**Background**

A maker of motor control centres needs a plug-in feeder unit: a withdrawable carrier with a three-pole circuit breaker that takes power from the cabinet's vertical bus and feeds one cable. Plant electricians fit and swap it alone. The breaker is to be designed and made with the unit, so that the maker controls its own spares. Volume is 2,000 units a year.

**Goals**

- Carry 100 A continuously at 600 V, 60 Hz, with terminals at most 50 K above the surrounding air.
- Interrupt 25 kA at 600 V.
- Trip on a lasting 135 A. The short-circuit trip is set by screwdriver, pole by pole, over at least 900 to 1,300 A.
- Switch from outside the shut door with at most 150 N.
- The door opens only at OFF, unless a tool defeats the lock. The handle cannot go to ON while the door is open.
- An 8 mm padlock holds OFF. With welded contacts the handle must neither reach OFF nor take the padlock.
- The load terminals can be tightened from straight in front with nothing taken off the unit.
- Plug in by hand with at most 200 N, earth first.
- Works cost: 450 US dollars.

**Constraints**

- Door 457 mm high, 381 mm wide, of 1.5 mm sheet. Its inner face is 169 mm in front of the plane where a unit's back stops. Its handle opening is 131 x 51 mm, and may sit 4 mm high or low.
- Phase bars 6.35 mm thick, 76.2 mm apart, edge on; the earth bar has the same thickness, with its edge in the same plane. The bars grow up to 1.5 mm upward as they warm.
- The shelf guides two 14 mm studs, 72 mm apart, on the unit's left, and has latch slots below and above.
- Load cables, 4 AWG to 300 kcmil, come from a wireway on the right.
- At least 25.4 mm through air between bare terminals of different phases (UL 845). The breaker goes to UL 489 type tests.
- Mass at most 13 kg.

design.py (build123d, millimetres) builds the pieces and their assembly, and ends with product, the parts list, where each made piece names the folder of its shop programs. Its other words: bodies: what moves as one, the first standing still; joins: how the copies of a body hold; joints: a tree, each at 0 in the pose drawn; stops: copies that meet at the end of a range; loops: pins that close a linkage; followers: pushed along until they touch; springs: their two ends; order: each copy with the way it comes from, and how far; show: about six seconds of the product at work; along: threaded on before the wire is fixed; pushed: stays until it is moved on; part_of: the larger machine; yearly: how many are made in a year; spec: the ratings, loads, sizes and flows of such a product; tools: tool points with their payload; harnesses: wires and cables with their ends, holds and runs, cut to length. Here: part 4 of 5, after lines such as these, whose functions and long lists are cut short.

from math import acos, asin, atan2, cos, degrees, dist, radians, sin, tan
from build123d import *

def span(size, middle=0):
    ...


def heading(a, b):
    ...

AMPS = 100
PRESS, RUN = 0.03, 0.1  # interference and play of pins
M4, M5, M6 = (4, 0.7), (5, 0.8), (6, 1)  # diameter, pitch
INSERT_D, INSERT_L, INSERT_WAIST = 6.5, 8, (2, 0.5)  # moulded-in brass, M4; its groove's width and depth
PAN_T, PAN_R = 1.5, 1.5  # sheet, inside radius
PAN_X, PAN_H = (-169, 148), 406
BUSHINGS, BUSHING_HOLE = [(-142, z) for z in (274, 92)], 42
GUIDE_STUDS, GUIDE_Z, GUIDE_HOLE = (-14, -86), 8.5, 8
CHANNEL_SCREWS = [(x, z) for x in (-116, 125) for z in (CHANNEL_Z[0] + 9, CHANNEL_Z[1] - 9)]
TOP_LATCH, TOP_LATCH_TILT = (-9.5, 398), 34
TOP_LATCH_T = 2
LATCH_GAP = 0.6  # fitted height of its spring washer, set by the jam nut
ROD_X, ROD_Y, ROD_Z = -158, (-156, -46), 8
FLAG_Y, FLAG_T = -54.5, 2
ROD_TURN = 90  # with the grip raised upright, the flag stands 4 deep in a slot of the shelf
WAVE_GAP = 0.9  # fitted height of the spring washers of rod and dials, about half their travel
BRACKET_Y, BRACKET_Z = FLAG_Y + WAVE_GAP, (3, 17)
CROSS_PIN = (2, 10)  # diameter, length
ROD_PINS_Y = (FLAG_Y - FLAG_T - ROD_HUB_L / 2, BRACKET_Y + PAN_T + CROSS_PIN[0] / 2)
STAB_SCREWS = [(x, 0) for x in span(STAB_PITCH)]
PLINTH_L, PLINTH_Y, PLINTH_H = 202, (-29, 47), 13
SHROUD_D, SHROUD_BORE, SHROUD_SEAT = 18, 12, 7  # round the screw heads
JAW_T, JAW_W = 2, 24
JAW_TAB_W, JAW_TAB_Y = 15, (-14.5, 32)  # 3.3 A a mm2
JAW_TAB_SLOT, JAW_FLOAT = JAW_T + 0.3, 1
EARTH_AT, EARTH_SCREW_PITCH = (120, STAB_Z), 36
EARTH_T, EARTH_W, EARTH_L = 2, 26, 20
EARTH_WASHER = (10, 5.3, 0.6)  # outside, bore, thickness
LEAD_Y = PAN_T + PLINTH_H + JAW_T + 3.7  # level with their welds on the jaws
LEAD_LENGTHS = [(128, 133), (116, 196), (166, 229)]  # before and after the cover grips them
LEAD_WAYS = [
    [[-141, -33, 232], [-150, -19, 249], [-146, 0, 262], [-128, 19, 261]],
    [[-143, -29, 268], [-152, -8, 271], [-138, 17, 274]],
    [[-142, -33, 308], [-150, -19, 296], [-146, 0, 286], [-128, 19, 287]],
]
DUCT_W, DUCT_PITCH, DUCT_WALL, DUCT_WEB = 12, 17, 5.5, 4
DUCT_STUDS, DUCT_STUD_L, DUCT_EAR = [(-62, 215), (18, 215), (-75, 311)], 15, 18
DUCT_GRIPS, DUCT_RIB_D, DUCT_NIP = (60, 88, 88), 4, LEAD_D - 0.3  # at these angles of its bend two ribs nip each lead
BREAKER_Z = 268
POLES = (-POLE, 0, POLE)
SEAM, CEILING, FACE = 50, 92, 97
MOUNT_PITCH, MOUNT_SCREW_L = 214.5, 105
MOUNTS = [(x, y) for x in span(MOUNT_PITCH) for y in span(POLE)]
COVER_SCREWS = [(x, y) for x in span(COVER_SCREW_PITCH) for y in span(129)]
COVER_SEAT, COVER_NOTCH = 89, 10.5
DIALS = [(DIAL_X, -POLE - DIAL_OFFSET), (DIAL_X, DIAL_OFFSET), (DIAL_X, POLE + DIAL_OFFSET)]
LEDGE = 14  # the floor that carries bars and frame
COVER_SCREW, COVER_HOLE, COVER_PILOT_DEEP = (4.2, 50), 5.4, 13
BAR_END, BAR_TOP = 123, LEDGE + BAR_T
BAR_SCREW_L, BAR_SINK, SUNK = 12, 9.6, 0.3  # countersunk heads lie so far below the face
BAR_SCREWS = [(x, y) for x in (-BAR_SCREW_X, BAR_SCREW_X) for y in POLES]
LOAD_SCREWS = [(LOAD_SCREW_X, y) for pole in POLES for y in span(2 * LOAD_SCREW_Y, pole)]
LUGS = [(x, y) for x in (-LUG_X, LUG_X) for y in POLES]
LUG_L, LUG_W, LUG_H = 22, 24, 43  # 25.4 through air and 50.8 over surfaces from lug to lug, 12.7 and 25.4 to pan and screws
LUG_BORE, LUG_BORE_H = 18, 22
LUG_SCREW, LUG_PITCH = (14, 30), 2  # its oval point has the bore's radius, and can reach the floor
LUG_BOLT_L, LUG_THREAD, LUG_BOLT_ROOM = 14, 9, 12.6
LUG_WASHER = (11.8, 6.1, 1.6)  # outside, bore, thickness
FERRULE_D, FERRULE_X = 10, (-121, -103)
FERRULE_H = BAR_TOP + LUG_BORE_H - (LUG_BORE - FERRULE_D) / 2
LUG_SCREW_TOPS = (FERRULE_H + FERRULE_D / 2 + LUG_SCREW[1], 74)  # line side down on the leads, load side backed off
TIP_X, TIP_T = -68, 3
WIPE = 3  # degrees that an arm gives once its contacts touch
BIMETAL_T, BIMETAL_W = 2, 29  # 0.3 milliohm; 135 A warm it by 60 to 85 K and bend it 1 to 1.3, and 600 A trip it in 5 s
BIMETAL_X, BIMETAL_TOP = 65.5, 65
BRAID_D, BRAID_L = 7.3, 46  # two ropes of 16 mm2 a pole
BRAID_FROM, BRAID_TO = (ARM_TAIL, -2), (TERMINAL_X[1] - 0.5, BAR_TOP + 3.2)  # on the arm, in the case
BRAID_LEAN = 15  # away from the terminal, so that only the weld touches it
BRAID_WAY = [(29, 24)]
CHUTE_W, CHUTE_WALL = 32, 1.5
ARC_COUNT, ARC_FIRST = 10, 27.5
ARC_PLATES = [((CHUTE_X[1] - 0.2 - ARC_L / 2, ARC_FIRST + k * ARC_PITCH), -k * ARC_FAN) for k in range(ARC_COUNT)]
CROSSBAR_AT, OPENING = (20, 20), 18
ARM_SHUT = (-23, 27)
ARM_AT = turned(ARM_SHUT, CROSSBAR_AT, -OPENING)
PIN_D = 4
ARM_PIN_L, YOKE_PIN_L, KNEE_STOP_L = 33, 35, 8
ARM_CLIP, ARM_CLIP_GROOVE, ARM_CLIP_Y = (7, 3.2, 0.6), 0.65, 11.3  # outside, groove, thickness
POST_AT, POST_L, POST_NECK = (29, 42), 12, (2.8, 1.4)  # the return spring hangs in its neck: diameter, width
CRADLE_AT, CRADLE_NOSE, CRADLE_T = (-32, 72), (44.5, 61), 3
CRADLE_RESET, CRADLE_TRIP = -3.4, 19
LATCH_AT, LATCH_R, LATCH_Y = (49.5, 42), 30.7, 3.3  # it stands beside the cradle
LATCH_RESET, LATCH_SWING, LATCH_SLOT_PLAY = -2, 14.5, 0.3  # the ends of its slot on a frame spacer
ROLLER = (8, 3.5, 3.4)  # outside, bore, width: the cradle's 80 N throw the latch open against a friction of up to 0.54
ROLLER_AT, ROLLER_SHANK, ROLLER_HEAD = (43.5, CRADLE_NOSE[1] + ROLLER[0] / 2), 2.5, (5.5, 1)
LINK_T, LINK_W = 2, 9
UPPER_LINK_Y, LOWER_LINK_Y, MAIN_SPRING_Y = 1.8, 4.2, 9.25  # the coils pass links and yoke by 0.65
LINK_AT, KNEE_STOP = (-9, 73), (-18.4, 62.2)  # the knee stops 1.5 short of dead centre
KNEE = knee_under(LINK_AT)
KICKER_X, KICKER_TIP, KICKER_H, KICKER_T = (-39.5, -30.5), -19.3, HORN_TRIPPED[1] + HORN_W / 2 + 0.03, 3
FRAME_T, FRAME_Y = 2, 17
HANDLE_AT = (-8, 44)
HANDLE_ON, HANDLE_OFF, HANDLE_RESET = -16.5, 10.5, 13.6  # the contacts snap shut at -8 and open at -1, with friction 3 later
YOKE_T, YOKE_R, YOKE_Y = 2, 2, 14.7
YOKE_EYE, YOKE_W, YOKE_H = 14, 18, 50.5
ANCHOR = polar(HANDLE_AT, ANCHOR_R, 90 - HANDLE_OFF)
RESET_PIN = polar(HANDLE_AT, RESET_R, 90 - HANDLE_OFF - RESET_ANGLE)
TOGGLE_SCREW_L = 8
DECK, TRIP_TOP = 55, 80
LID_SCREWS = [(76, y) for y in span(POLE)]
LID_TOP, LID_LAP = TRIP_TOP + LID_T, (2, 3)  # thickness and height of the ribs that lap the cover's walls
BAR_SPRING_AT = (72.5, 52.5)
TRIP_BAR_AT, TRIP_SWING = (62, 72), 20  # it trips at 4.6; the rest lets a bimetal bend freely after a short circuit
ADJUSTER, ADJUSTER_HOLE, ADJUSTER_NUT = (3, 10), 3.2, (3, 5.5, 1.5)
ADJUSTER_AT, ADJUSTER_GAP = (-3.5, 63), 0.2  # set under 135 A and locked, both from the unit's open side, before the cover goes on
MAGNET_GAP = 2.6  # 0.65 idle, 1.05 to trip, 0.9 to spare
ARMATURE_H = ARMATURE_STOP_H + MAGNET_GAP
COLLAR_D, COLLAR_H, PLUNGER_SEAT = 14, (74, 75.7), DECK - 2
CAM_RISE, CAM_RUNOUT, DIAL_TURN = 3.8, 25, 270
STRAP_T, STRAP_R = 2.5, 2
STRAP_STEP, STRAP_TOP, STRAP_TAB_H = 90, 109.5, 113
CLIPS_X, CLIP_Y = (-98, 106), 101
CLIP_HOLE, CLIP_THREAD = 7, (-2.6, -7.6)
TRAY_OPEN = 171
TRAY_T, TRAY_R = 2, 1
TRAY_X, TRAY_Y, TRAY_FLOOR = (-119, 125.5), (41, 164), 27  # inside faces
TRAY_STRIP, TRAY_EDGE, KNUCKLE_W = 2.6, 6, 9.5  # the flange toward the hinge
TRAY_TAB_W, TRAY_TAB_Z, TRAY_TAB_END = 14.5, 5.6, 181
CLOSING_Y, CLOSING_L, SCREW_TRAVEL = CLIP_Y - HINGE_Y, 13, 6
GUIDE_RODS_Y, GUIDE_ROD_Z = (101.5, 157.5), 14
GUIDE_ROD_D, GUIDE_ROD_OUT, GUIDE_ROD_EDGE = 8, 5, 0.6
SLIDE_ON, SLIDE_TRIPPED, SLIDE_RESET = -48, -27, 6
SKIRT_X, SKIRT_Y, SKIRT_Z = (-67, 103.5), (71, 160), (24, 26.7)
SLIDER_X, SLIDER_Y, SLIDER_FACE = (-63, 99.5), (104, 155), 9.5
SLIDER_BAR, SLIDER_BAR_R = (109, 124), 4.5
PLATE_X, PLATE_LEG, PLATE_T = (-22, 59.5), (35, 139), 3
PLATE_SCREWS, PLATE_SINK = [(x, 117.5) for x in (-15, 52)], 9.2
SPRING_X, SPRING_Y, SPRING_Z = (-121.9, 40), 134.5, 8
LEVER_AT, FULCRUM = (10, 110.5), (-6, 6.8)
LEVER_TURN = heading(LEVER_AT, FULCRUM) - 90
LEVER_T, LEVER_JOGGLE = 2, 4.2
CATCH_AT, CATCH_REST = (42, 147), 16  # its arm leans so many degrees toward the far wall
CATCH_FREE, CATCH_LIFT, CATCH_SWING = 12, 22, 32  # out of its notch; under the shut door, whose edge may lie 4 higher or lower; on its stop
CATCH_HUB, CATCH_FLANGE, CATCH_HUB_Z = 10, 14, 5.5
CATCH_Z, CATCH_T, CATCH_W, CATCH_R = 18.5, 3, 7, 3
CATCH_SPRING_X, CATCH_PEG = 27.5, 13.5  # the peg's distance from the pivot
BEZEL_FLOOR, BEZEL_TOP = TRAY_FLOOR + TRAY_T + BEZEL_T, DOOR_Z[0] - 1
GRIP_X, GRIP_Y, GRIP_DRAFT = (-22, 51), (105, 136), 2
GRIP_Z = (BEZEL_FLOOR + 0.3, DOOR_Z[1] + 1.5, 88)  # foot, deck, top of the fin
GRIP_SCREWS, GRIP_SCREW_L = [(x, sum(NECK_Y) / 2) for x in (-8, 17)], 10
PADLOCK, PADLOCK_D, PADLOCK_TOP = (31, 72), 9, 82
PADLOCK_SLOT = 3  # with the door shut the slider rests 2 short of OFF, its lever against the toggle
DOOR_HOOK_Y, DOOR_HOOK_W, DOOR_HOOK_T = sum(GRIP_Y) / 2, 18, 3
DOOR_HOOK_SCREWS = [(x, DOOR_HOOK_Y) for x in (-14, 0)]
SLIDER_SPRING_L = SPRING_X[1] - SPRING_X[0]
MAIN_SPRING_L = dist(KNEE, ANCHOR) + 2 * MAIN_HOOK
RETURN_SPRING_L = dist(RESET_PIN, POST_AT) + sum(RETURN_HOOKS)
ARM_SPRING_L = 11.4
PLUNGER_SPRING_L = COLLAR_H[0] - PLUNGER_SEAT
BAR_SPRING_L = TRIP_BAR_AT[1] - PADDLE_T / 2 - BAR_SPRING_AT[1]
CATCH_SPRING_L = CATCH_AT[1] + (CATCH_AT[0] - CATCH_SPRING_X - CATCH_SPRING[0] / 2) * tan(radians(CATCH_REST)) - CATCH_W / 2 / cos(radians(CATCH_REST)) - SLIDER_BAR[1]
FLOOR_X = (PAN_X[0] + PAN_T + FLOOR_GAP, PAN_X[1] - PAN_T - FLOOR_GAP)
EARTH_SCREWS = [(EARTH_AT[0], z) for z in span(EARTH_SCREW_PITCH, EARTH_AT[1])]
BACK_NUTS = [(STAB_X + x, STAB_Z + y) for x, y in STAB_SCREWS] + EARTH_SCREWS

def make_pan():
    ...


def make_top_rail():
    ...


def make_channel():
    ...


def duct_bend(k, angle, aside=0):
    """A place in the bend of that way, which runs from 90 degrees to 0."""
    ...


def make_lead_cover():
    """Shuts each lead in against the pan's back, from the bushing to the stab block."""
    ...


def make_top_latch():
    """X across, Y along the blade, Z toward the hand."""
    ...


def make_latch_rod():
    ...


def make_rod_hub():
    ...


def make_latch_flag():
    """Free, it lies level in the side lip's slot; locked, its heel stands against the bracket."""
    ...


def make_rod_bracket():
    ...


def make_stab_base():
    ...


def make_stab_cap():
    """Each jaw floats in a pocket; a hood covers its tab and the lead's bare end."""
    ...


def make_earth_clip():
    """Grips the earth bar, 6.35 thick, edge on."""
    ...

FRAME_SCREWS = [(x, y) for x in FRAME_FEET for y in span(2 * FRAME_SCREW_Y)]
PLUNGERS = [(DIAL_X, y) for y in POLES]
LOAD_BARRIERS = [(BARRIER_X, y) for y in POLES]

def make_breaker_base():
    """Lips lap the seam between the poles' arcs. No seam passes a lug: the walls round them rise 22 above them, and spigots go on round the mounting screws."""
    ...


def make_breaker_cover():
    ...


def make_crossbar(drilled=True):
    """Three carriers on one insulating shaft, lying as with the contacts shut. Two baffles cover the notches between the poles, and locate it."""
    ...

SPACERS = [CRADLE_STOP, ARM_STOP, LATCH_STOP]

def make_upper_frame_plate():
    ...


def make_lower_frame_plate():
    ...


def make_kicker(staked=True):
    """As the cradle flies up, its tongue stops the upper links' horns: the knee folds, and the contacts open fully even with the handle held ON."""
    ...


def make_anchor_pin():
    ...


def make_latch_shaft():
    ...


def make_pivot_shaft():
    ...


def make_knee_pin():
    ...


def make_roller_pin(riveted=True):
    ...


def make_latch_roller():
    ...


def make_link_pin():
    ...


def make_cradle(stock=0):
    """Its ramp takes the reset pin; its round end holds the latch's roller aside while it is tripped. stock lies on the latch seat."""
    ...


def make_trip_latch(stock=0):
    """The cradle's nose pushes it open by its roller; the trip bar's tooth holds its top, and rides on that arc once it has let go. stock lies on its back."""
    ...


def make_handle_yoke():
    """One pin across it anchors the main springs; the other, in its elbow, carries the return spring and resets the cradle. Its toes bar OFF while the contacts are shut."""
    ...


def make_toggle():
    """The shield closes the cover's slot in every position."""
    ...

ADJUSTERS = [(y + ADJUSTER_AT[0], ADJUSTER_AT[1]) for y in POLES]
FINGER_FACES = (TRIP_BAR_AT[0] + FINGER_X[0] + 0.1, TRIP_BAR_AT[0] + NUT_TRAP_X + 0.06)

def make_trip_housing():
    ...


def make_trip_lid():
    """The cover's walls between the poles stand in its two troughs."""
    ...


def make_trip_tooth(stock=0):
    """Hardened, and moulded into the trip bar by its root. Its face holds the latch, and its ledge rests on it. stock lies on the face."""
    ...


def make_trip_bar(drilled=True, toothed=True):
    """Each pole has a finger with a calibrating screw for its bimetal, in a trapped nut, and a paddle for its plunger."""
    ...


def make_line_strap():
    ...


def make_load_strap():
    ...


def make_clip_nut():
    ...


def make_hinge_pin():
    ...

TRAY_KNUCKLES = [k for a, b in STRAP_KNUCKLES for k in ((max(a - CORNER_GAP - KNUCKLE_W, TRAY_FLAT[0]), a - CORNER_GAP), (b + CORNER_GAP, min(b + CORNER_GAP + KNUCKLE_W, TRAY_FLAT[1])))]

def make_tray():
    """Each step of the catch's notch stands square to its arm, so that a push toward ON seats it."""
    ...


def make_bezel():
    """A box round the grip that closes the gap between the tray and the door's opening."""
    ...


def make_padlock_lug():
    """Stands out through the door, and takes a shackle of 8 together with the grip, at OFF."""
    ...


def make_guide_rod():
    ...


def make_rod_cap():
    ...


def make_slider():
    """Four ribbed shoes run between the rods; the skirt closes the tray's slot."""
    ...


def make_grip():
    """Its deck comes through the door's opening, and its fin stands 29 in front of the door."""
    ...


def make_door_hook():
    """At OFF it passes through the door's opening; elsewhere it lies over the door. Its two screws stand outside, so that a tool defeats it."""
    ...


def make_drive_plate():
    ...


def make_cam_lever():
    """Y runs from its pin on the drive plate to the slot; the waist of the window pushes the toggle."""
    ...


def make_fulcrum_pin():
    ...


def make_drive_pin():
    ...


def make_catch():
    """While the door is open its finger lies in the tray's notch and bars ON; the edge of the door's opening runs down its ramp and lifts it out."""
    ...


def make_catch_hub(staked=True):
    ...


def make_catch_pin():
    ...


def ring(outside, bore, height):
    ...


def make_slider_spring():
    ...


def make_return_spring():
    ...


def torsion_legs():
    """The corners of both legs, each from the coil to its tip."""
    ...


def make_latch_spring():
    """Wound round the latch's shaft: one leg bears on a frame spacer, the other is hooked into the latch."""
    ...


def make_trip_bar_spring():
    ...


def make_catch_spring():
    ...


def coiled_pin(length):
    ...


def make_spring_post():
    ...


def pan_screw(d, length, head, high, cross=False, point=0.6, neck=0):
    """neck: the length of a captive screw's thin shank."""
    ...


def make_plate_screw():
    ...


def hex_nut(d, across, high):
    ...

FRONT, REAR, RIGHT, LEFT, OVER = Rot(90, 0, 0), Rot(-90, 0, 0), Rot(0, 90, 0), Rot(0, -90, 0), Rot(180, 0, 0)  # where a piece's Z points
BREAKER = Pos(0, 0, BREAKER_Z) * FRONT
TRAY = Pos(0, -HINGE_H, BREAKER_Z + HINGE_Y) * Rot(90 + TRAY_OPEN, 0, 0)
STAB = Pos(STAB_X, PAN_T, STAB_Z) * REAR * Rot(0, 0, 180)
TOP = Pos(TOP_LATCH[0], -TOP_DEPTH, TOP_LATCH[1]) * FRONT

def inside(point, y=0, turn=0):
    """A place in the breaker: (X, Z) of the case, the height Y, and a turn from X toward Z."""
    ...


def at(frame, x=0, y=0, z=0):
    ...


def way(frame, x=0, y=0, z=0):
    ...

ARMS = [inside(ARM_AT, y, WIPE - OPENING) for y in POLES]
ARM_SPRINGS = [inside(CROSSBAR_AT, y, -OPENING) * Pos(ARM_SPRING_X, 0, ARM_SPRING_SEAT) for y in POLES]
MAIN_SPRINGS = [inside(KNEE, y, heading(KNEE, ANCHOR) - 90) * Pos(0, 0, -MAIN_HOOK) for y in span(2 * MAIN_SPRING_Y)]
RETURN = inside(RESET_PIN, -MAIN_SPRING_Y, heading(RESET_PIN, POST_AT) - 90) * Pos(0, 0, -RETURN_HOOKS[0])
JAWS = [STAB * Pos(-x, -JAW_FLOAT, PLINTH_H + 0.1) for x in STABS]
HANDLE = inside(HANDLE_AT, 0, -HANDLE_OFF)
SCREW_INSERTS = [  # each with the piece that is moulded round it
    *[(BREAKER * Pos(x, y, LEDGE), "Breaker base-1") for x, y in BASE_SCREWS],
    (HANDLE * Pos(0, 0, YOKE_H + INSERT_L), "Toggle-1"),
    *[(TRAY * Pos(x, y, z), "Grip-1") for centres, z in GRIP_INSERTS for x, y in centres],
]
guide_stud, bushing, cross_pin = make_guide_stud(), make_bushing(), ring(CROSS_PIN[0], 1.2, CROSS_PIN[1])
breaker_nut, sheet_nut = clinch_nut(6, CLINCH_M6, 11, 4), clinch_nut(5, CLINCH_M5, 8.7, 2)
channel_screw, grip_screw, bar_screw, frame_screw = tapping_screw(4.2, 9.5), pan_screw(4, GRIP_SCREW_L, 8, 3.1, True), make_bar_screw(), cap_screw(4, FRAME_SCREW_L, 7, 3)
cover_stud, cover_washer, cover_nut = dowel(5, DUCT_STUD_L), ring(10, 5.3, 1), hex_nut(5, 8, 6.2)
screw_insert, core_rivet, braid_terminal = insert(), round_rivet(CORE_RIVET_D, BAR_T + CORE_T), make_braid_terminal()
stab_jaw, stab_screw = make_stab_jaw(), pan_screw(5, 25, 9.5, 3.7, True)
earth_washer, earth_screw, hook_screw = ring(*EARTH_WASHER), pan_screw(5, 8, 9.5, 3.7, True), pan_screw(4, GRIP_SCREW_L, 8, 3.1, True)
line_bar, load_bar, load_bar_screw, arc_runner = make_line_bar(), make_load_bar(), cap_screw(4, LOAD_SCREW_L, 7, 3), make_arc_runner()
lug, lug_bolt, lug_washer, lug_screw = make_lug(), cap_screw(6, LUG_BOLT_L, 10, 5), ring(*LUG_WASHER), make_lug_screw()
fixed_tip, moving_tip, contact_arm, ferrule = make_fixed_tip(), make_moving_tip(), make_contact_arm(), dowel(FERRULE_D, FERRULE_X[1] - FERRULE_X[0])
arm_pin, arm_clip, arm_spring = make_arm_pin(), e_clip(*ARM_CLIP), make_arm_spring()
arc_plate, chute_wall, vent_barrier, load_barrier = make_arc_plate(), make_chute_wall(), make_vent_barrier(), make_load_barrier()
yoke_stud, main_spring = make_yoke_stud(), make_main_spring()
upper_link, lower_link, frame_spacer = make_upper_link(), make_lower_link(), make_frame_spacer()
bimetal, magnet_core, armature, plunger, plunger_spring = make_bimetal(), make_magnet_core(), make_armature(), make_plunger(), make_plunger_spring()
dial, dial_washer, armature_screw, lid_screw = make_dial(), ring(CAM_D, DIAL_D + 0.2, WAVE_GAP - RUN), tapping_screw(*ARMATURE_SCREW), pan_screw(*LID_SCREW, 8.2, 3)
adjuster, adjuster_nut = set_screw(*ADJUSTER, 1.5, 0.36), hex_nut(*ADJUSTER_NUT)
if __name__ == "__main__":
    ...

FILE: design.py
    cover_screw, mounting_screw = pan_screw(*COVER_SCREW, 8.2, 3), pan_screw(M6[0], MOUNT_SCREW_L, 12, 3.8)
    clip_nut, hinge_pin, guide_rod, rod_cap, plate_screw = make_clip_nut(), make_hinge_pin(), make_guide_rod(), make_rod_cap(), make_plate_screw()
    closing_screw = pan_screw(5, CLOSING_L, 9.5, 3.3, point=0.9, neck=SCREW_TRAVEL)
    assembly = Compound(children=[
        Pos(0, 0, 0) * make_pan(),  # Pan-1
        Pos(0, 0, PAN_H) * make_top_rail(),  # Top rail-1
        Pos(0, 0, 0) * make_channel(),  # Channel-1
        Pos(0, PAN_T, 0) * REAR * make_lead_cover(),  # Lead cover-1
        *[Pos(x, 0, z) * REAR * cover_stud for x, z in DUCT_STUDS],  # Cover stud
        *[Pos(x, PAN_T + DUCT_WEB, z) * REAR * cover_washer for x, z in DUCT_STUDS],  # Cover washer
        *[Pos(x, PAN_T + DUCT_WEB + 1, z) * REAR * cover_nut for x, z in DUCT_STUDS],  # Cover nut
        *[Pos(x, PAN_T, z) * REAR * channel_screw for x, z in CHANNEL_SCREWS],  # Channel screw
        *[Pos(x, y, GUIDE_Z) * LEFT * guide_stud for x, y in zip((PAN_X[0], FLOOR_X[0]), GUIDE_STUDS)],  # Guide stud
        *[Pos(x, 0, z) * FRONT * bushing for x, z in BUSHINGS],  # Bushing
        *[Pos(x, PAN_T, BREAKER_Z + y) * REAR * breaker_nut for x, y in MOUNTS],  # Breaker nut
        *[Pos(x, 0, z) * FRONT * sheet_nut for x, z in BACK_NUTS],  # Back nut

        TOP * Pos(0, 0, -PAN_T - LATCH_GAP) * Rot(0, 0, -TOP_LATCH_TILT) * make_top_latch(),  # Top latch-1
        TOP * Rot(0, 0, 90) * pan_screw(5, 10, 9, 3.4),  # Latch screw-1
        TOP * Pos(0, 0, -PAN_T - LATCH_GAP + 0.05) * ring(10, 5.3, 0.5),  # Latch washer-1
        TOP * Pos(0, 0, -PAN_T - LATCH_GAP - TOP_LATCH_T) * OVER * hex_nut(5, 8, 4.7),  # Jam nut-1
        Pos(ROD_X, 0, ROD_Z) * make_latch_rod(),  # Latch rod-1
        Pos(ROD_X, FLAG_Y - FLAG_T, ROD_Z) * FRONT * make_rod_hub(),  # Rod hub-1
        Pos(ROD_X, FLAG_Y, ROD_Z) * FRONT * make_latch_flag(),  # Latch flag-1
        Pos(ROD_X, FLAG_Y, ROD_Z) * REAR * ring(11, 6.4, WAVE_GAP - RUN),  # Rod washer-1
        Pos(FLOOR_X[0] + PAN_T, BRACKET_Y, 0) * make_rod_bracket(),  # Rod bracket-1
        *[Pos(ROD_X, y, ROD_Z - CROSS_PIN[1] / 2) * cross_pin for y in ROD_PINS_Y],  # Cross pin
        STAB * make_stab_base(),  # Stab base-1
        STAB * Pos(0, 0, PLINTH_H) * make_stab_cap(),  # Stab cap-1
        *[place * stab_jaw for place in JAWS],  # Stab jaw
        *[STAB * Pos(-x, y, PLINTH_H + SHROUD_SEAT) * stab_screw for x, y in STAB_SCREWS],  # Stab screw
        Pos(EARTH_AT[0], PAN_T, EARTH_AT[1]) * REAR * make_earth_clip(),  # Earth clip-1
        *[Pos(x, PAN_T + EARTH_T, z) * REAR * earth_washer for x, z in EARTH_SCREWS],  # Earth washer
        *[Pos(x, PAN_T + EARTH_T + EARTH_WASHER[2], z) * REAR * earth_screw for x, z in EARTH_SCREWS],  # Earth screw
        BREAKER * make_breaker_base(),  # Breaker base-1
        BREAKER * make_breaker_cover(),  # Breaker cover-1
        *[BREAKER * Pos(x, y, COVER_SEAT) * Rot(0, 0, 60) * cover_screw for x, y in COVER_SCREWS],  # Cover screw
        *[BREAKER * Pos(0, y, LEDGE) * line_bar for y in POLES],  # Line bar
        *[BREAKER * Pos(0, y, LEDGE) * load_bar for y in POLES],  # Load bar
        *[BREAKER * Pos(0, y, BAR_TOP) * arc_runner for y in POLES],  # Arc runner
        *[BREAKER * Pos(0, y, LEDGE) * braid_terminal for y in POLES],  # Braid terminal
        *[BREAKER * Pos(x, y, BAR_TOP - SUNK) * bar_screw for x, y in BAR_SCREWS],  # Bar screw
        *[BREAKER * Pos(x, y, BAR_TOP + BIMETAL_T) * load_bar_screw for x, y in LOAD_SCREWS],  # Load bar screw
        *[place * screw_insert for place, _ in SCREW_INSERTS],  # Screw insert
        *[BREAKER * Pos(x, y, BAR_TOP) * lug for x, y in LUGS],  # Lug
        *[BREAKER * Pos(x, y, LEDGE) * OVER * lug_washer for x, y in LUGS],  # Lug washer
        *[BREAKER * Pos(x, y, LEDGE - LUG_WASHER[2]) * OVER * lug_bolt for x, y in LUGS],  # Lug bolt
        *[BREAKER * Pos(x, y, LUG_SCREW_TOPS[x > 0]) * lug_screw for x, y in LUGS],  # Lug screw
        *[BREAKER * Pos(TIP_X, y, BAR_TOP) * fixed_tip for y in POLES],  # Fixed contact
        *[place * contact_arm for place in ARMS],  # Contact arm
        *[place * Pos(TIP_X - ARM_SHUT[0], 0, BAR_TOP + TIP_T - ARM_SHUT[1]) * moving_tip for place in ARMS],  # Moving contact
        *[place * FRONT * arm_pin for place in ARMS],  # Arm pin
        *[place * Pos(0, y, 0) * FRONT * Rot(0, 0, 90) * arm_clip for place in ARMS for y in span(2 * ARM_CLIP_Y, ARM_CLIP[2] / 2)],  # Arm clip
        *[place * arm_spring for place in ARM_SPRINGS],  # Arm spring
        *[inside((FERRULE_X[0], FERRULE_H), y) * RIGHT * ferrule for y in POLES],  # Lead ferrule
        *[inside(middle, y, tilt) * arc_plate for y in POLES for middle, tilt in ARC_PLATES],  # Arc plate
        *[BREAKER * Pos(0, side, 0) * chute_wall for y in POLES for side in span(CHUTE_W + CHUTE_WALL, y)],  # Chute wall
        *[BREAKER * Pos(0, y, 0) * vent_barrier for y in POLES],  # Vent barrier
        *[BREAKER * Pos(x, y, 0) * Rot(0, 0, 90) * FRONT * load_barrier for x, y in LOAD_BARRIERS],  # Load barrier
        inside(CROSSBAR_AT, 0, -OPENING) * make_crossbar(),  # Crossbar-1
        BREAKER * make_lower_frame_plate(),  # Lower frame plate-1
        BREAKER * make_upper_frame_plate(),  # Upper frame plate-1
        *[BREAKER * Pos(x, y, LEDGE + FRAME_T) * frame_screw for x, y in FRAME_SCREWS],  # Frame screw
        *[inside(point) * FRONT * frame_spacer for point in SPACERS],  # Frame spacer
        BREAKER * Pos(0, 0, KICKER_H) * make_kicker(),  # Kicker-1
        inside(CRADLE_AT) * FRONT * make_pivot_shaft(),  # Pivot shaft-1
        inside(LATCH_AT) * FRONT * make_latch_shaft(),  # Latch shaft-1
        *[inside(HANDLE_AT, y) * turn * yoke_stud for y, turn in ((-FRAME_Y, REAR), (FRAME_Y, FRONT))],  # Yoke stud
        inside(CRADLE_AT) * make_cradle(),  # Cradle-1
        inside(LINK_AT) * FRONT * make_link_pin(),  # Link pin-1
        inside(KNEE_STOP, KNEE_STOP_L / 2) * FRONT * coiled_pin(KNEE_STOP_L),  # Knee stop-1
        *[inside(LINK_AT, y, heading(LINK_AT, KNEE)) * upper_link for y in span(2 * UPPER_LINK_Y + LINK_T)],  # Upper link
        *[inside(ARM_AT, y, heading(ARM_AT, KNEE)) * lower_link for y in span(2 * LOWER_LINK_Y + LINK_T)],  # Lower link
        inside(KNEE) * FRONT * make_knee_pin(),  # Knee pin-1
        HANDLE * make_handle_yoke(),  # Handle yoke-1
        inside(ANCHOR) * FRONT * make_anchor_pin(),  # Anchor pin-1
        inside(RESET_PIN, YOKE_PIN_L / 2) * FRONT * coiled_pin(YOKE_PIN_L),  # Yoke pin-1
        *[place * main_spring for place in MAIN_SPRINGS],  # Main spring
        inside(POST_AT, -FRAME_Y - FRAME_T) * REAR * make_spring_post(),  # Spring post-1
        RETURN * make_return_spring(),  # Return spring-1
        HANDLE * make_toggle(),  # Toggle-1
        HANDLE * Pos(0, 0, YOKE_H - YOKE_T) * OVER * pan_screw(4, TOGGLE_SCREW_L, 7.6, 2.2, True),  # Toggle screw-1
        inside(LATCH_AT, LATCH_Y) * make_trip_latch(),  # Trip latch-1
        inside(ROLLER_AT, LATCH_Y - CRADLE_T / 2) * FRONT * make_roller_pin(),  # Roller pin-1
        inside(ROLLER_AT, ROLLER[2] / 2) * FRONT * make_latch_roller(),  # Latch roller-1
        inside(LATCH_AT) * make_latch_spring(),  # Latch spring-1
        BREAKER * make_trip_housing(),  # Trip housing-1
        BREAKER * make_trip_lid(),  # Trip lid-1
        *[BREAKER * Pos(x, y, LID_TOP) * lid_screw for x, y in LID_SCREWS],  # Lid screw
        inside(TRIP_BAR_AT) * make_trip_bar(),  # Trip bar-1
        inside(TRIP_BAR_AT) * make_trip_tooth(),  # Trip tooth-1
        inside(BAR_SPRING_AT) * make_trip_bar_spring(),  # Trip bar spring-1
        *[BREAKER * Pos(BIMETAL_X - ADJUSTER_GAP - ADJUSTER[1], y, z) * LEFT * adjuster for y, z in ADJUSTERS],  # Calibrating screw
        *[BREAKER * Pos(x, y, z) * turn * adjuster_nut for x, turn in zip(FINGER_FACES, (LEFT, RIGHT)) for y, z in ADJUSTERS],  # Calibrating nut
        *[BREAKER * Pos(0, y, BAR_TOP) * bimetal for y in POLES],  # Bimetal
        *[BREAKER * Pos(x, y, LEDGE) * magnet_core for x, y in PLUNGERS],  # Magnet core
        *[BREAKER * Pos(x, y, BAR_TOP) * core_rivet for x, y in PLUNGERS],  # Core rivet
        *[BREAKER * Pos(x, y, ARMATURE_H) * armature for x, y in PLUNGERS],  # Armature
        *[BREAKER * Pos(x, y, 0) * plunger for x, y in PLUNGERS],  # Plunger
        *[BREAKER * Pos(x, y, ARMATURE_H) * OVER * armature_screw for x, y in PLUNGERS],  # Armature screw
        *[BREAKER * Pos(x, y, PLUNGER_SEAT) * plunger_spring for x, y in PLUNGERS],  # Plunger spring
        *[BREAKER * Pos(x, y, 0) * Rot(0, 0, 180 * (y < 0)) * dial for x, y in DIALS],  # Dial
        *[BREAKER * Pos(x, y, CEILING - WAVE_GAP + 0.05) * dial_washer for x, y in DIALS],  # Dial washer
        BREAKER * make_line_strap(),  # Line strap-1
        BREAKER * make_load_strap(),  # Load strap-1
        *[BREAKER * Pos(x, y, FACE + STRAP_T) * Rot(0, 0, turn) * mounting_screw for (x, y), turn in zip(MOUNTS, (-30, -15, 30, -50))],  # Mounting screw
        *[BREAKER * Pos(x, CLIP_Y, STRAP_TAB_H) * clip_nut for x in CLIPS_X],  # Clip nut
        *[TRAY * Pos(xs[0] - 0.2, 0, 0) * LEFT * hinge_pin for xs in TRAY_KNUCKLES[::2]],  # Hinge pin
        TRAY * make_tray(),  # Tray-1
        TRAY * make_bezel(),  # Bezel-1
        TRAY * Pos(PADLOCK[0] - PADLOCK_SLOT / 2, GRIP_Y[0] - 0.6, BEZEL_FLOOR) * make_padlock_lug(),  # Padlock lug-1
        *[TRAY * Pos(x, CLOSING_Y, TRAY_TAB_Z + TRAY_T + SCREW_TRAVEL) * closing_screw for x in CLIPS_X],  # Closing screw
        *[TRAY * Pos(x, CLOSING_Y, TRAY_TAB_Z) * OVER * sheet_nut for x in CLIPS_X],  # Tab nut
        *[TRAY * Pos(TRAY_X[0] - TRAY_T - GUIDE_ROD_OUT, y, GUIDE_ROD_Z) * RIGHT * guide_rod for y in GUIDE_RODS_Y],  # Guide rod
        *[TRAY * Pos(x, y, GUIDE_ROD_Z) * turn * rod_cap for x, turn in ((TRAY_X[0] - TRAY_T, LEFT), (TRAY_X[1] + TRAY_T, RIGHT)) for y in GUIDE_RODS_Y],  # Rod cap
        TRAY * make_slider(),  # Slider-1
        TRAY * make_grip(),  # Grip-1
        *[TRAY * Pos(x, y, SKIRT_Z[0]) * OVER * grip_screw for x, y in GRIP_SCREWS],  # Grip screw
        TRAY * Pos(0, 0, GRIP_Z[1]) * make_door_hook(),  # Door hook-1
        *[TRAY * Pos(x, y, GRIP_Z[1] + DOOR_HOOK_T) * hook_screw for x, y in DOOR_HOOK_SCREWS],  # Hook screw
        TRAY * Pos(0, 0, SLIDER_FACE - PLATE_T) * make_drive_plate(),  # Drive plate-1
        *[TRAY * Pos(x, y, SLIDER_FACE - PLATE_T + SUNK) * OVER * Rot(0, 0, turn) * plate_screw for (x, y), turn in zip(PLATE_SCREWS, (60, -45))],  # Plate screw
        TRAY * Pos(*LEVER_AT, 0) * Rot(0, 0, LEVER_TURN) * make_cam_lever(),  # Cam lever-1
        TRAY * Pos(*LEVER_AT, SLIDER_FACE - PLATE_T) * make_drive_pin(),  # Drive pin-1
        TRAY * Pos(*FULCRUM, TRAY_STRIP) * make_fulcrum_pin(),  # Fulcrum pin-1
        TRAY * Pos(*FULCRUM, TRAY_STRIP - 0.5) * ring(18, 10, 0.5),  # Fulcrum washer-1
        TRAY * Pos(*CATCH_AT, CATCH_Z) * Rot(0, 0, -CATCH_REST) * make_catch(),  # Catch-1
        TRAY * Pos(*CATCH_AT, 0) * make_catch_hub(),  # Catch hub-1
        TRAY * Pos(*CATCH_AT, CATCH_HUB_Z - 0.2) * OVER * make_catch_pin(),  # Catch pin-1
        TRAY * Pos(CATCH_SPRING_X, SLIDER_BAR[1], CATCH_Z + CATCH_T / 2) * REAR * make_catch_spring(),  # Catch spring-1
        TRAY * Pos(SPRING_X[0], SPRING_Y, SPRING_Z) * RIGHT * Rot(0, 0, 90) * make_slider_spring(),  # Slider spring-1
    ])


def made(material, finish, *names, **more):
    return {name: {"folder": name.lower().replace(" ", "_"), "material": material, "finish": finish, **more} for name in names}


def thread(male, d, pitch, start, end):
    return [{"male": male, "d": d, "pitch": pitch, "from": list(start), "to": list(end)}]


def bought(name, grams, material="steel", finish="zinc steel", **more):
    return {"bought": name, "material": material, "finish": finish, "grams": grams, **more}


def slotted(name, grams, d, pitch, length, start=0, finish="zinc steel"):
    return bought(name, grams, finish=finish, threads=thread(True, d, pitch, (0, 0, -start), (0, 0, -length)))


def copies(name, last, first=1):
    return [f"{name}-{k}" for k in range(first, last + 1)]


def plates_of(pole):
    return copies("Arc plate", ARC_COUNT * pole, ARC_COUNT * (pole - 1) + 1)


def inserts_of(moulding):
    return [f"Screw insert-{k}" for k, (_, around) in enumerate(SCREW_INSERTS, 1) if around == moulding]


def put(names, direction=None, travel=40, **more):
    return {"put": [names] if isinstance(names, str) else names, **({"from": direction, "travel": travel} if direction else {}), **more}


def group(name, *steps):
    return {"group": name, "steps": list(steps)}


def bolt_lug(k):
    return [put(f"Lug-{k}", AHEAD), put(f"Lug washer-{k}", BEHIND), put(f"Lug bolt-{k}", BEHIND)]


def joint(name, kind, on, where, axis, limits=None, **more):
    return {"name": name, "type": kind, "on": on, "moves": name, "at": where, "axis": axis, **({"range": limits} if limits else {}), **more}


def spring(copy, place, length, start, end):
    return {"copy": copy, "from": [start, at(place)], "to": [end, at(place, z=length)]}


def line_lead(k, phase):
    (before, after), angle = LEAD_LENGTHS[k - 1], DUCT_GRIPS[k - 1]
    nip, *duct = [[round(x, 2), LEAD_Y, round(z, 2)] for a in (angle, 45, 20, 0) for x, z in [duct_bend(k - 1, a)]]
    return {
        "name": f"Line lead {phase}",
        "after": "Lead ferrule-3",
        "ends": {
            "lug": {"on": f"Lead ferrule-{k}", "by": "screw", "at": at(BREAKER, FERRULE_X[0], POLES[k - 1], FERRULE_H), "out": LEFTWARD},
            "jaw": {"on": f"Stab jaw-{k}", "by": "weld", "at": at(JAWS[k - 1], 0, JAW_TAB_Y[1] - 1, JAW_T + 3.6), "out": ABOVE},
        },
        "holds": {"ribs": {"by": "Lead cover-1", "at": nip, "along": way(Rot(0, 90 - angle, 0), x=1), "after": "Lead cover-1"}},
        "runs": [["lug", before, *LEAD_WAYS[k - 1], "ribs"], ["ribs", after, *duct, "jaw"]],
        "wires": [[f"L{k}", "jaw.1", "lug.1", "AWG1 dark grey", AMPS]],
    }


def braid(k, phase):
    """Two limp copper ropes from the arm's tail to the bimetal's terminal."""
    arm, y = ARMS[k - 1], POLES[k - 1]
    side_by_side, terminal = {"by": "weld", "row": ABOVE, "pitch": BRAID_D}, inside(BRAID_TO, y, -BRAID_LEAN)
    return {
        "name": f"Braid {phase}",
        "after": f"Load bar-{k}",
        "ends": {
            "arm": {"on": f"Contact arm-{k}", "at": at(arm, BRAID_FROM[0], 0, BRAID_FROM[1]), "out": way(arm, x=1), **side_by_side},
            "trip": {"on": f"Braid terminal-{k}", "at": at(terminal), "out": way(terminal, x=-1), **side_by_side},
        },
        "runs": [{"via": ["arm", BRAID_L, *[at(inside(point, y)) for point in BRAID_WAY], "trip"], "cover": "bonded"}],  # bare, and only their welds keep them side by side
        "wires": [[f"T{k}", f"arm.{rope}", f"trip.{rope}", "16 mm2 flex bare copper brown", AMPS / 2] for rope in (1, 2)],
    }


AHEAD, BEHIND, ABOVE, BELOW, LEFTWARD, RIGHTWARD = [0, -1, 0], [0, 1, 0], [0, 0, 1], [0, 0, -1], [-1, 0, 0], [1, 0, 0]
TRAY_IN, TRAY_OUT, PHASES = way(TRAY, z=-1), way(TRAY, z=1), list(enumerate("ABC", 1))
CREAM, SLATE, CHROMATE, OLIVE, CASE_GREY = "#d6cd96 paint", "#66727a paint", "#a39d62 zinc steel", "#77745a zinc steel", "#77787b plastic"
SCREWED_HOME = 360 * SCREW_TRAVEL / M5[1]
SWITCHED_ON = {"tray": TRAY_OPEN, "catch": CATCH_LIFT, "slider": SLIDE_ON}
LATCHED = {"cradle": 0, "crossbar": 0}
SHUT = {**LATCHED, "tray": TRAY_OPEN}

product = {
    "name": "Plug-in feeder unit with a 225 A frame breaker",
    "yearly": 2000,
    "part_of": "motor control centre",
    "pieces": {
        **made("steel DC01", CREAM, "Pan", "Top rail"),
        **made("mild steel S235", CREAM, "Guide stud"),
        **made("steel DC01", SLATE, "Channel", "Tray", "Bezel", "Padlock lug"),
        **made("structural steel S355", OLIVE, "Line strap", "Load strap"),
        **made("steel DC01", CHROMATE, "Cam lever", "Drive plate"),
        **made("steel DC01", "zinc steel", "Top latch", threads=thread(False, *M5, (0, 0, 0), (0, 0, -TOP_LATCH_T))),
        **made("steel DC01", "zinc steel", "Upper frame plate", "Lower frame plate", "Magnet core", "Armature"),
        **made("structural steel S355", "zinc steel", "Handle yoke", "Door hook"),
        **made("steel DC01", "zinc steel", "Arc plate", set=True),
        **made("steel DC01", "nickel", "Arc runner"),
        **made("structural steel S355", "zinc steel", "Kicker", set=True),
        **made("steel DC01", "blackened steel", "Latch flag"),
        **made("structural steel S355", "blackened steel", "Catch"),
        **made("galvanised steel DX51D", "zinc steel", "Rod bracket"),
        **made("mild steel S235", "zinc steel", "Latch rod", "Guide rod"),
        **made("mild steel S235", "blackened steel", "Rod hub"),
        **made("free-cutting steel 11SMnPb30", "zinc steel", "Catch pin"),
        **made("cold-heading steel C10C", "zinc steel", "Hinge pin"),
        **made("cold-heading steel C10C", "zinc steel", "Drive pin", "Fulcrum pin", "Yoke stud", "Roller pin", set=True),
        **made("steel C45", "blackened steel", "Knee pin", "Upper link", "Lower link", "Latch roller", "Trip tooth"),
        **made("case-hardening steel 16MnCr5", "blackened steel", "Cradle", "Trip latch"),
        **made("alloy steel 42CrMo4", "blackened steel", "Pivot shaft", "Latch shaft", "Frame spacer", "Link pin", "Anchor pin", "Arm pin"),
        **made("brass C260", "#8a7645 brass", "Catch hub", set=True),
        **made("acetal (POM)", "#d5dadd plastic", "Slider"),
        **made("BMC", CASE_GREY, "Breaker base", "Breaker cover"),
        **made("BMC", "black plastic", "Stab base", "Stab cap", "Lead cover", "Vent barrier", "Crossbar", "Trip housing", "Trip lid", "Trip bar"),
        **made("PBT-GF30", "black plastic", "Plunger"),
        **made("bakelite", "black plastic", "Toggle", "Grip"),
        **made("melamine", "#b3262c plastic", "Dial"),
        **made("vulcanised fibre", "#4a4440 plastic", "Chute wall", "Load barrier"),
        **made("copper CuCr1Zr", "tin", "Stab jaw"),
        **made("phosphor bronze", "tin", "Earth clip"),
        **made("copper ETP", "silver", "Line bar", "Load bar"),
        **made("copper ETP", "copper", "Contact arm", "Braid terminal"),
        **made("silver contact AgSnO2", "silver", "Fixed contact", "Moving contact"),
        **made("aluminium 6061-T6", "tin", "Lug", threads=thread(False, LUG_SCREW[0], LUG_PITCH, (0, 0, LUG_H), (0, 0, LUG_BORE_H)) + thread(False, *M6, (0, 0, 0), (0, 0, LUG_THREAD))),
        **made("bimetal strip steel", "steel", "Bimetal"),  # ASTM B388 TM32, with a copper middle layer: 0.083 microohm m, specific deflection 20 millionths a K
        **made("spring steel", "zinc steel", "Slider spring", "Main spring", "Return spring", "Arm spring", "Plunger spring", "Latch spring", "Trip bar spring", "Catch spring"),
        "Lead ferrule": bought("wire-end ferrule DIN 46228 A 50 x 18, drawn with the strands in it", 9, "copper", "tin"),
        "Bushing": bought("nylon snap bushing for a 42 hole, bore 38", 3, "PA6", "black plastic"),
        "Clip nut": bought("U clip nut M5 with a barrel", 3, "spring steel", CHROMATE, threads=thread(False, *M5, (0, 0, CLIP_THREAD[0]), (0, 0, CLIP_THREAD[1]))),
        "Rod cap": bought("push-on cap nut for an 8 rod", 1.5, "spring steel"),
        "Lug washer": bought("spring lock washer M6, DIN 127 B, 6.1 x 11.8 x 1.6", 1, "spring steel"),
        "Earth washer": bought("serrated lock washer DIN 6798 A 5.3", 0.3, "spring steel"),
        "Fulcrum washer": bought("shim washer 10 x 18 x 0.5", 0.7),
        "Rod washer": bought("wave spring washer DIN 137 A6", 0.25, "spring steel"),
        "Dial washer": bought("light wave spring 10.6 x 15, 1.5 free, 15 N at 0.6", 0.1, "spring steel"),
        **{name: bought(f"coiled spring pin ISO 8748 {PIN_D} x {length}", round(0.07 * length, 1), "spring steel", "blackened steel")
           for name, length in (("Yoke pin", YOKE_PIN_L), ("Knee stop", KNEE_STOP_L))},
        "Screw insert": bought(f"knurled brass insert for moulding in, DIN 16903, M4 x {INSERT_L}", 1.3, "brass C360", "brass", threads=thread(False, *M4, (0, 0, 0), (0, 0, -INSERT_L))),
        "Spring post": bought(f"grooved pin with a neck DIN 1469 C {PIN_D} x {POST_L}", 1.1),
        "Cross pin": bought("slotted spring pin ISO 8752 {} x {}".format(*CROSS_PIN), 0.2, "spring steel", "blackened steel"),
        "Closing screw": slotted("slotted captive panel screw M5 x 13", 2.8, *M5, CLOSING_L, SCREW_TRAVEL),
        "Mounting screw": slotted("slotted pan head screw M6 x 105 with a locking patch", 25, *M6, MOUNT_SCREW_L, 67, CHROMATE),
        "Latch screw": slotted("slotted round head screw M5 x 10", 2.7, *M5, 10),
        "Cover screw": slotted("slotted pan head thread-cutting screw 4.2 x 50", 5.5, 4.2, -1.4, 50, 25, "blackened steel"),
        "Lid screw": slotted("slotted pan head thread-cutting screw 4.2 x 45", 5, 4.2, -1.4, 45, 20),
        "Plate screw": slotted("slotted countersunk tapping screw ISO 1482 4.2 x 13", 1.4, 4.2, -1.4, 13, 2.2, CHROMATE),
        "Lug screw": bought("hexagon socket lug screw M14 x 30 with an oval point R9", 26, finish="blackened steel", threads=thread(True, LUG_SCREW[0], LUG_PITCH, (0, 0, 0), (0, 0, -LUG_SCREW[1]))),
        "Channel screw": {"bought": "TAPPING 4.2x9.5"},
        "Grip screw": {"bought": "ISO7045 M4x10"},
        "Bar screw": {"bought": "ISO10642 M4x12"},
        "Load bar screw": {"bought": "ISO4762 M4x14"},
        "Hook screw": {"bought": "ISO7045 M4x10"},
        "Frame screw": {"bought": "ISO4762 M4x8"},
        "Calibrating screw": {"bought": "ISO4026 M3x10"},
        "Calibrating nut": {"bought": "ISO4035 M3"},
        "Armature screw": {"bought": "TAPPING 2.2x9.5"},
        "Toggle screw": {"bought": "ISO7380 M4x8"},
        "Stab screw": {"bought": "ISO7045 M5x25"},
        "Earth screw": {"bought": "ISO7045 M5x8"},
        "Lug bolt": {"bought": "ISO4762 M6x14"},
        "Core rivet": {"bought": "RIVET 2.5x8"},
        "Arm clip": {"bought": "DIN6799 3.2"},
        "Cover stud": {"bought": "STUD M5x15"},
        "Cover washer": {"bought": "ISO7089 M5"},
        "Cover nut": {"bought": "ISO7040 M5"},
        "Breaker nut": {"bought": "CLINCH M6"},
        "Back nut": {"bought": "CLINCH M5"},
        "Tab nut": {"bought": "CLINCH M5"},
        "Jam nut": {"bought": "ISO4032 M5"},
        "Latch washer": {"bought": "DIN137 M5"},
    },

    "bodies": {
        "frame": ["Pan-1"],
        "tray": ["Tray-1", "Bezel-1", "Padlock lug-1", "Slider spring-1", "Fulcrum pin-1", "Fulcrum washer-1", *copies("Guide rod", 2), *copies("Rod cap", 4), *copies("Tab nut", 2)],
        "left screw": ["Closing screw-1"],
        "right screw": ["Closing screw-2"],
        "slider": ["Slider-1", "Grip-1", "Drive plate-1", "Drive pin-1", "Catch pin-1", "Catch spring-1", "Door hook-1",
                   *copies("Grip screw", 2), *copies("Hook screw", 2), *copies("Plate screw", 2), *inserts_of("Grip-1")],
        "catch": ["Catch-1", "Catch hub-1"],
        "lever": ["Cam lever-1"],
        "toggle": ["Toggle-1", "Toggle screw-1", "Handle yoke-1", "Anchor pin-1", "Yoke pin-1", *inserts_of("Toggle-1")],
        "crossbar": ["Crossbar-1", *copies("Arm pin", 3), *copies("Arm clip", 6), *copies("Arm spring", 3)],
        **{f"arm {p}": [f"Contact arm-{k}", f"Moving contact-{k}"] for k, p in PHASES},
        "cradle": ["Cradle-1", "Pivot shaft-1", "Knee stop-1"],
        "upper links": [*copies("Upper link", 2), "Link pin-1"],
        "lower links": [*copies("Lower link", 2), "Knee pin-1"],
        "trip latch": ["Trip latch-1", "Latch shaft-1", "Roller pin-1"],
        "roller": ["Latch roller-1"],
        "trip bar": ["Trip bar-1", "Trip tooth-1", *copies("Calibrating screw", 3), *copies("Calibrating nut", 6)],
        **{f"armature {p}": [f"Armature-{k}", f"Plunger-{k}", f"Armature screw-{k}"] for k, p in PHASES},
        **{f"dial {p}": [f"Dial-{k}"] for k, p in PHASES},
        **{f"jaw {p}": [f"Stab jaw-{k}"] for k, p in PHASES},
        "top latch": ["Top latch-1", "Latch screw-1", "Jam nut-1"],
        "latch rod": ["Latch rod-1", "Rod hub-1", "Latch flag-1", *copies("Cross pin", 2)],
    },
    "joins": [
        *[[a, "Pan-1", "weld"] for a in ["Top rail-1", "Rod bracket-1", *copies("Guide stud", 2)]],  # spot and projection welds
        ["Bezel-1", "Tray-1", "weld"], ["Padlock lug-1", "Bezel-1", "weld"],  # spot welds
        *[[a, "Pan-1", "press"] for a in copies("Breaker nut", 4) + copies("Back nut", 4) + copies("Cover stud", 3)],  # clinched, as are the tab nuts
        *[[a, "Pan-1", "snap"] for a in copies("Bushing", 2)],
        ["Latch flag-1", "Rod hub-1", "solder"],  # silver-brazed by local heat, as are contacts, arc runners and the bimetals' feet
        *[[a, "Latch rod-1", "press"] for a in copies("Cross pin", 2)],
        ["Cross pin-1", "Rod hub-1", "press"],
        *[j for k, _ in PHASES for j in (
            [f"Fixed contact-{k}", f"Line bar-{k}", "solder"], [f"Moving contact-{k}", f"Contact arm-{k}", "solder"],
            [f"Arc runner-{k}", f"Line bar-{k}", "solder"], [f"Braid terminal-{k}", f"Bimetal-{k}", "solder"], [f"Load bar-{k}", f"Bimetal-{k}", "solder"])],
        *[[a, b, "overmould"] for a in ("Breaker base-1", "Toggle-1", "Grip-1") for b in inserts_of(a)],
        ["Trip bar-1", "Trip tooth-1", "overmould"],
        *[[a, f"Chute wall-{2 * k - side}", "stake"] for k, _ in PHASES for a in plates_of(k) for side in (0, 1)],
        *[[a, b, "press"] for a in copies("Frame spacer", 3) for b in ("Lower frame plate-1", "Upper frame plate-1")],
        ["Kicker-1", "Lower frame plate-1", "stake"], ["Kicker-1", "Upper frame plate-1", "stake"], ["Roller pin-1", "Trip latch-1", "stake"],
        ["Spring post-1", "Lower frame plate-1", "press"],
        ["Yoke stud-1", "Lower frame plate-1", "stake"], ["Yoke stud-2", "Upper frame plate-1", "stake"],
        ["Pivot shaft-1", "Cradle-1", "press"], ["Knee stop-1", "Cradle-1", "press"], ["Latch shaft-1", "Trip latch-1", "press"],
        *[["Link pin-1", a, "press"] for a in copies("Upper link", 2)],
        *[["Knee pin-1", a, "press"] for a in copies("Lower link", 2)],
        *[[a, "Handle yoke-1", "press"] for a in ("Anchor pin-1", "Yoke pin-1")],
        ["Hinge pin-1", "Line strap-1", "press"], ["Hinge pin-2", "Load strap-1", "press"],  # knurled
        ["Clip nut-1", "Line strap-1", "clamp"], ["Clip nut-2", "Load strap-1", "clamp"],
        *[[f"Rod cap-{k + end}", f"Guide rod-{k}", "press"] for k in (1, 2) for end in (0, 2)],  # their sprung teeth bite the rod
        *[[a, "Tray-1", "press"] for a in copies("Tab nut", 2)],
        ["Fulcrum pin-1", "Tray-1", "stake"], ["Drive pin-1", "Drive plate-1", "stake"], ["Catch hub-1", "Catch-1", "stake"],
        ["Catch pin-1", "Slider-1", "press"],  # knurled
    ],
    "joints": [
        joint("tray", "hinge", "frame", at(TRAY), LEFTWARD, [0, TRAY_OPEN], holds_by="hand"),
        *[joint(name, "screw", "tray", at(TRAY, x, CLOSING_Y), TRAY_IN, [0, SCREWED_HOME], pitch=M5[1], after={"tray": TRAY_OPEN}) for name, x in zip(("left screw", "right screw"), CLIPS_X)],
        joint("slider", "slide", "tray", at(TRAY, LEVER_AT[0], GUIDE_RODS_Y[0], GUIDE_ROD_Z), RIGHTWARD, [SLIDE_ON, SLIDE_RESET],
              after={"tray": TRAY_OPEN, "catch": CATCH_LIFT, "cradle": CRADLE_RESET}, holds_by=["Catch-1", "Tray-1"]),  # at ON the main springs hold it, past centre
        joint("catch", "hinge", "slider", at(TRAY, *CATCH_AT, CATCH_Z), TRAY_OUT, [0, CATCH_SWING]),
        joint("lever", "hinge", "slider", at(TRAY, *LEVER_AT, LEVER_JOGGLE), TRAY_OUT),
        joint("toggle", "hinge", "frame", at(HANDLE), ABOVE, [HANDLE_ON - HANDLE_OFF, HANDLE_RESET - HANDLE_OFF]),
        joint("crossbar", "hinge", "frame", at(inside(CROSSBAR_AT)), BELOW, [0, OPENING], after={**SWITCHED_ON, "cradle": 0}),
        *[joint(f"arm {p}", "hinge", "crossbar", at(ARMS[k - 1]), ABOVE, [0, WIPE]) for k, p in PHASES],
        joint("cradle", "hinge", "frame", at(inside(CRADLE_AT)), BELOW, [CRADLE_RESET, CRADLE_TRIP], after={**SWITCHED_ON, "armature B": MAGNET_GAP, "trip latch": LATCH_SWING, "crossbar": 0}),
        joint("upper links", "hinge", "cradle", at(inside(LINK_AT)), BELOW),
        joint("lower links", "hinge", "crossbar", at(inside(ARM_AT)), BELOW),
        joint("trip latch", "hinge", "frame", at(inside(LATCH_AT)), ABOVE, [LATCH_RESET, LATCH_SWING], after={"armature B": MAGNET_GAP, "cradle": CRADLE_RESET}),
        joint("roller", "hinge", "trip latch", at(inside(ROLLER_AT)), ABOVE),
        joint("trip bar", "hinge", "frame", at(inside(TRIP_BAR_AT)), ABOVE, [0, TRIP_SWING]),
        *[joint(f"armature {p}", "slide", "frame", at(BREAKER, *PLUNGERS[k - 1], DECK), BEHIND, [-CAM_RISE, MAGNET_GAP], after={f"dial {p}": DIAL_TURN}) for k, p in PHASES],
        *[joint(f"dial {p}", "hinge", "frame", at(BREAKER, *DIALS[k - 1], CEILING), AHEAD, [0, DIAL_TURN], holds_by=[f"Dial washer-{k}", f"Dial-{k}"]) for k, p in PHASES],
        *[joint(f"jaw {p}", "slide", "frame", at(JAWS[k - 1]), ABOVE, [0, 2 * JAW_FLOAT], holds_by="load") for k, p in PHASES],  # they go with the bus as it warms
        joint("top latch", "hinge", "frame", at(TOP), BEHIND, [-TOP_LATCH_TILT, 90 - TOP_LATCH_TILT], holds_by=["Latch washer-1", "Top latch-1"]),
        joint("latch rod", "hinge", "frame", [ROD_X, FLAG_Y, ROD_Z], AHEAD, [0, ROD_TURN], holds_by=["Rod washer-1", "Latch flag-1"]),
    ],
    "loops": [
        {"between": ["lever", "tray"], "type": "slot", "at": at(TRAY, *FULCRUM, LEVER_T / 2), "axis": TRAY_OUT, "along": way(TRAY * Rot(0, 0, LEVER_TURN), y=1)},
        {"between": ["upper links", "lower links"], "at": at(inside(KNEE)), "axis": BELOW},
    ],
    "followers": [
        {"joint": "toggle", "between": ["Toggle-1", "Cam lever-1"], "pushed": True},  # past centre and after a trip it is the toggle that pushes
        {"joint": "trip bar", "between": ["Trip bar-1", *copies("Plunger", 3)], "toward": -1},  # a warm bimetal turns it too, by its calibrating screw
        *[{"joint": f"arm {p}", "between": [f"Moving contact-{k}", f"Fixed contact-{k}"], "toward": -1} for k, p in PHASES],
    ],
    "stops": [
        *[{"joint": f"jaw {p}", "at": end, "between": [f"Stab jaw-{k}", "Stab cap-1"]} for k, p in PHASES for end in (0, 2 * JAW_FLOAT)],
        *[{"joint": "slider", "at": end, "between": ["Grip-1", "Tray-1"]} for end in (SLIDE_ON, SLIDE_RESET)],
        {"joint": "tray", "at": TRAY_OPEN, "between": ["Tab nut-1", "Clip nut-1"]},
        {"joint": "cradle", "at": CRADLE_TRIP, "between": ["Cradle-1", "Frame spacer-1"]},
        {"joint": "crossbar", "at": 0, "between": ["Contact arm-2", "Frame spacer-2"]},
        {"joint": "crossbar", "at": OPENING, "between": ["Upper link-1", "Knee stop-1"]},
        *[{"joint": "crossbar", "at": 0, "between": [arm, "Breaker cover-1"]} for arm in ("Contact arm-1", "Contact arm-3")],
        {"joint": "trip bar", "at": 0, "between": ["Trip tooth-1", "Trip latch-1"]},
        *[{"joint": "trip latch", "at": end, "between": ["Trip latch-1", "Frame spacer-3"]} for end in (LATCH_RESET, LATCH_SWING)],
        *[{"joint": "latch rod", "at": end, "between": ["Latch flag-1", "Rod bracket-1"]} for end in (0, ROD_TURN)],
        *[{"joint": f"armature {p}", "at": MAGNET_GAP, "between": [f"Armature-{k}", "Breaker base-1"]} for k, p in PHASES],
        *[{"joint": f"armature {p}", "at": -CAM_RISE, "between": [f"Plunger-{k}", f"Dial-{k}"]} for k, p in PHASES],
        *[{"joint": f"dial {p}", "at": end, "between": [f"Dial-{k}", "Breaker cover-1"]} for k, p in PHASES for end in (0, DIAL_TURN)],
    ],
    "springs": [
        spring("Slider spring-1", TRAY * Pos(SPRING_X[0], SPRING_Y, SPRING_Z) * RIGHT, SLIDER_SPRING_L, "tray", "slider"),
        spring("Catch spring-1", TRAY * Pos(CATCH_SPRING_X, SLIDER_BAR[1], CATCH_Z + CATCH_T / 2) * REAR, CATCH_SPRING_L, "slider", "catch"),
        {"copy": "Latch spring-1", **{end: [body, at(inside(LATCH_AT), *leg[-1])] for end, body, leg in zip(("from", "to"), ("frame", "trip latch"), torsion_legs())}},
        spring("Return spring-1", RETURN, RETURN_SPRING_L, "toggle", "frame"),
        spring("Trip bar spring-1", inside(BAR_SPRING_AT), BAR_SPRING_L, "frame", "trip bar"),
        *[spring(f"Main spring-{k}", place, MAIN_SPRING_L, "lower links", "toggle") for k, place in enumerate(MAIN_SPRINGS, 1)],
        *[spring(f"Arm spring-{k}", ARM_SPRINGS[k - 1], ARM_SPRING_L, "crossbar", f"arm {p}") for k, p in PHASES],
        *[spring(f"Plunger spring-{k}", BREAKER * Pos(*PLUNGERS[k - 1], PLUNGER_SEAT), PLUNGER_SPRING_L, "frame", f"armature {p}") for k, p in PHASES],
    ],
    "order": [
        put("Pan-1"),
        put("Top rail-1", ABOVE, 60),
        put("Rod bracket-1", ABOVE),
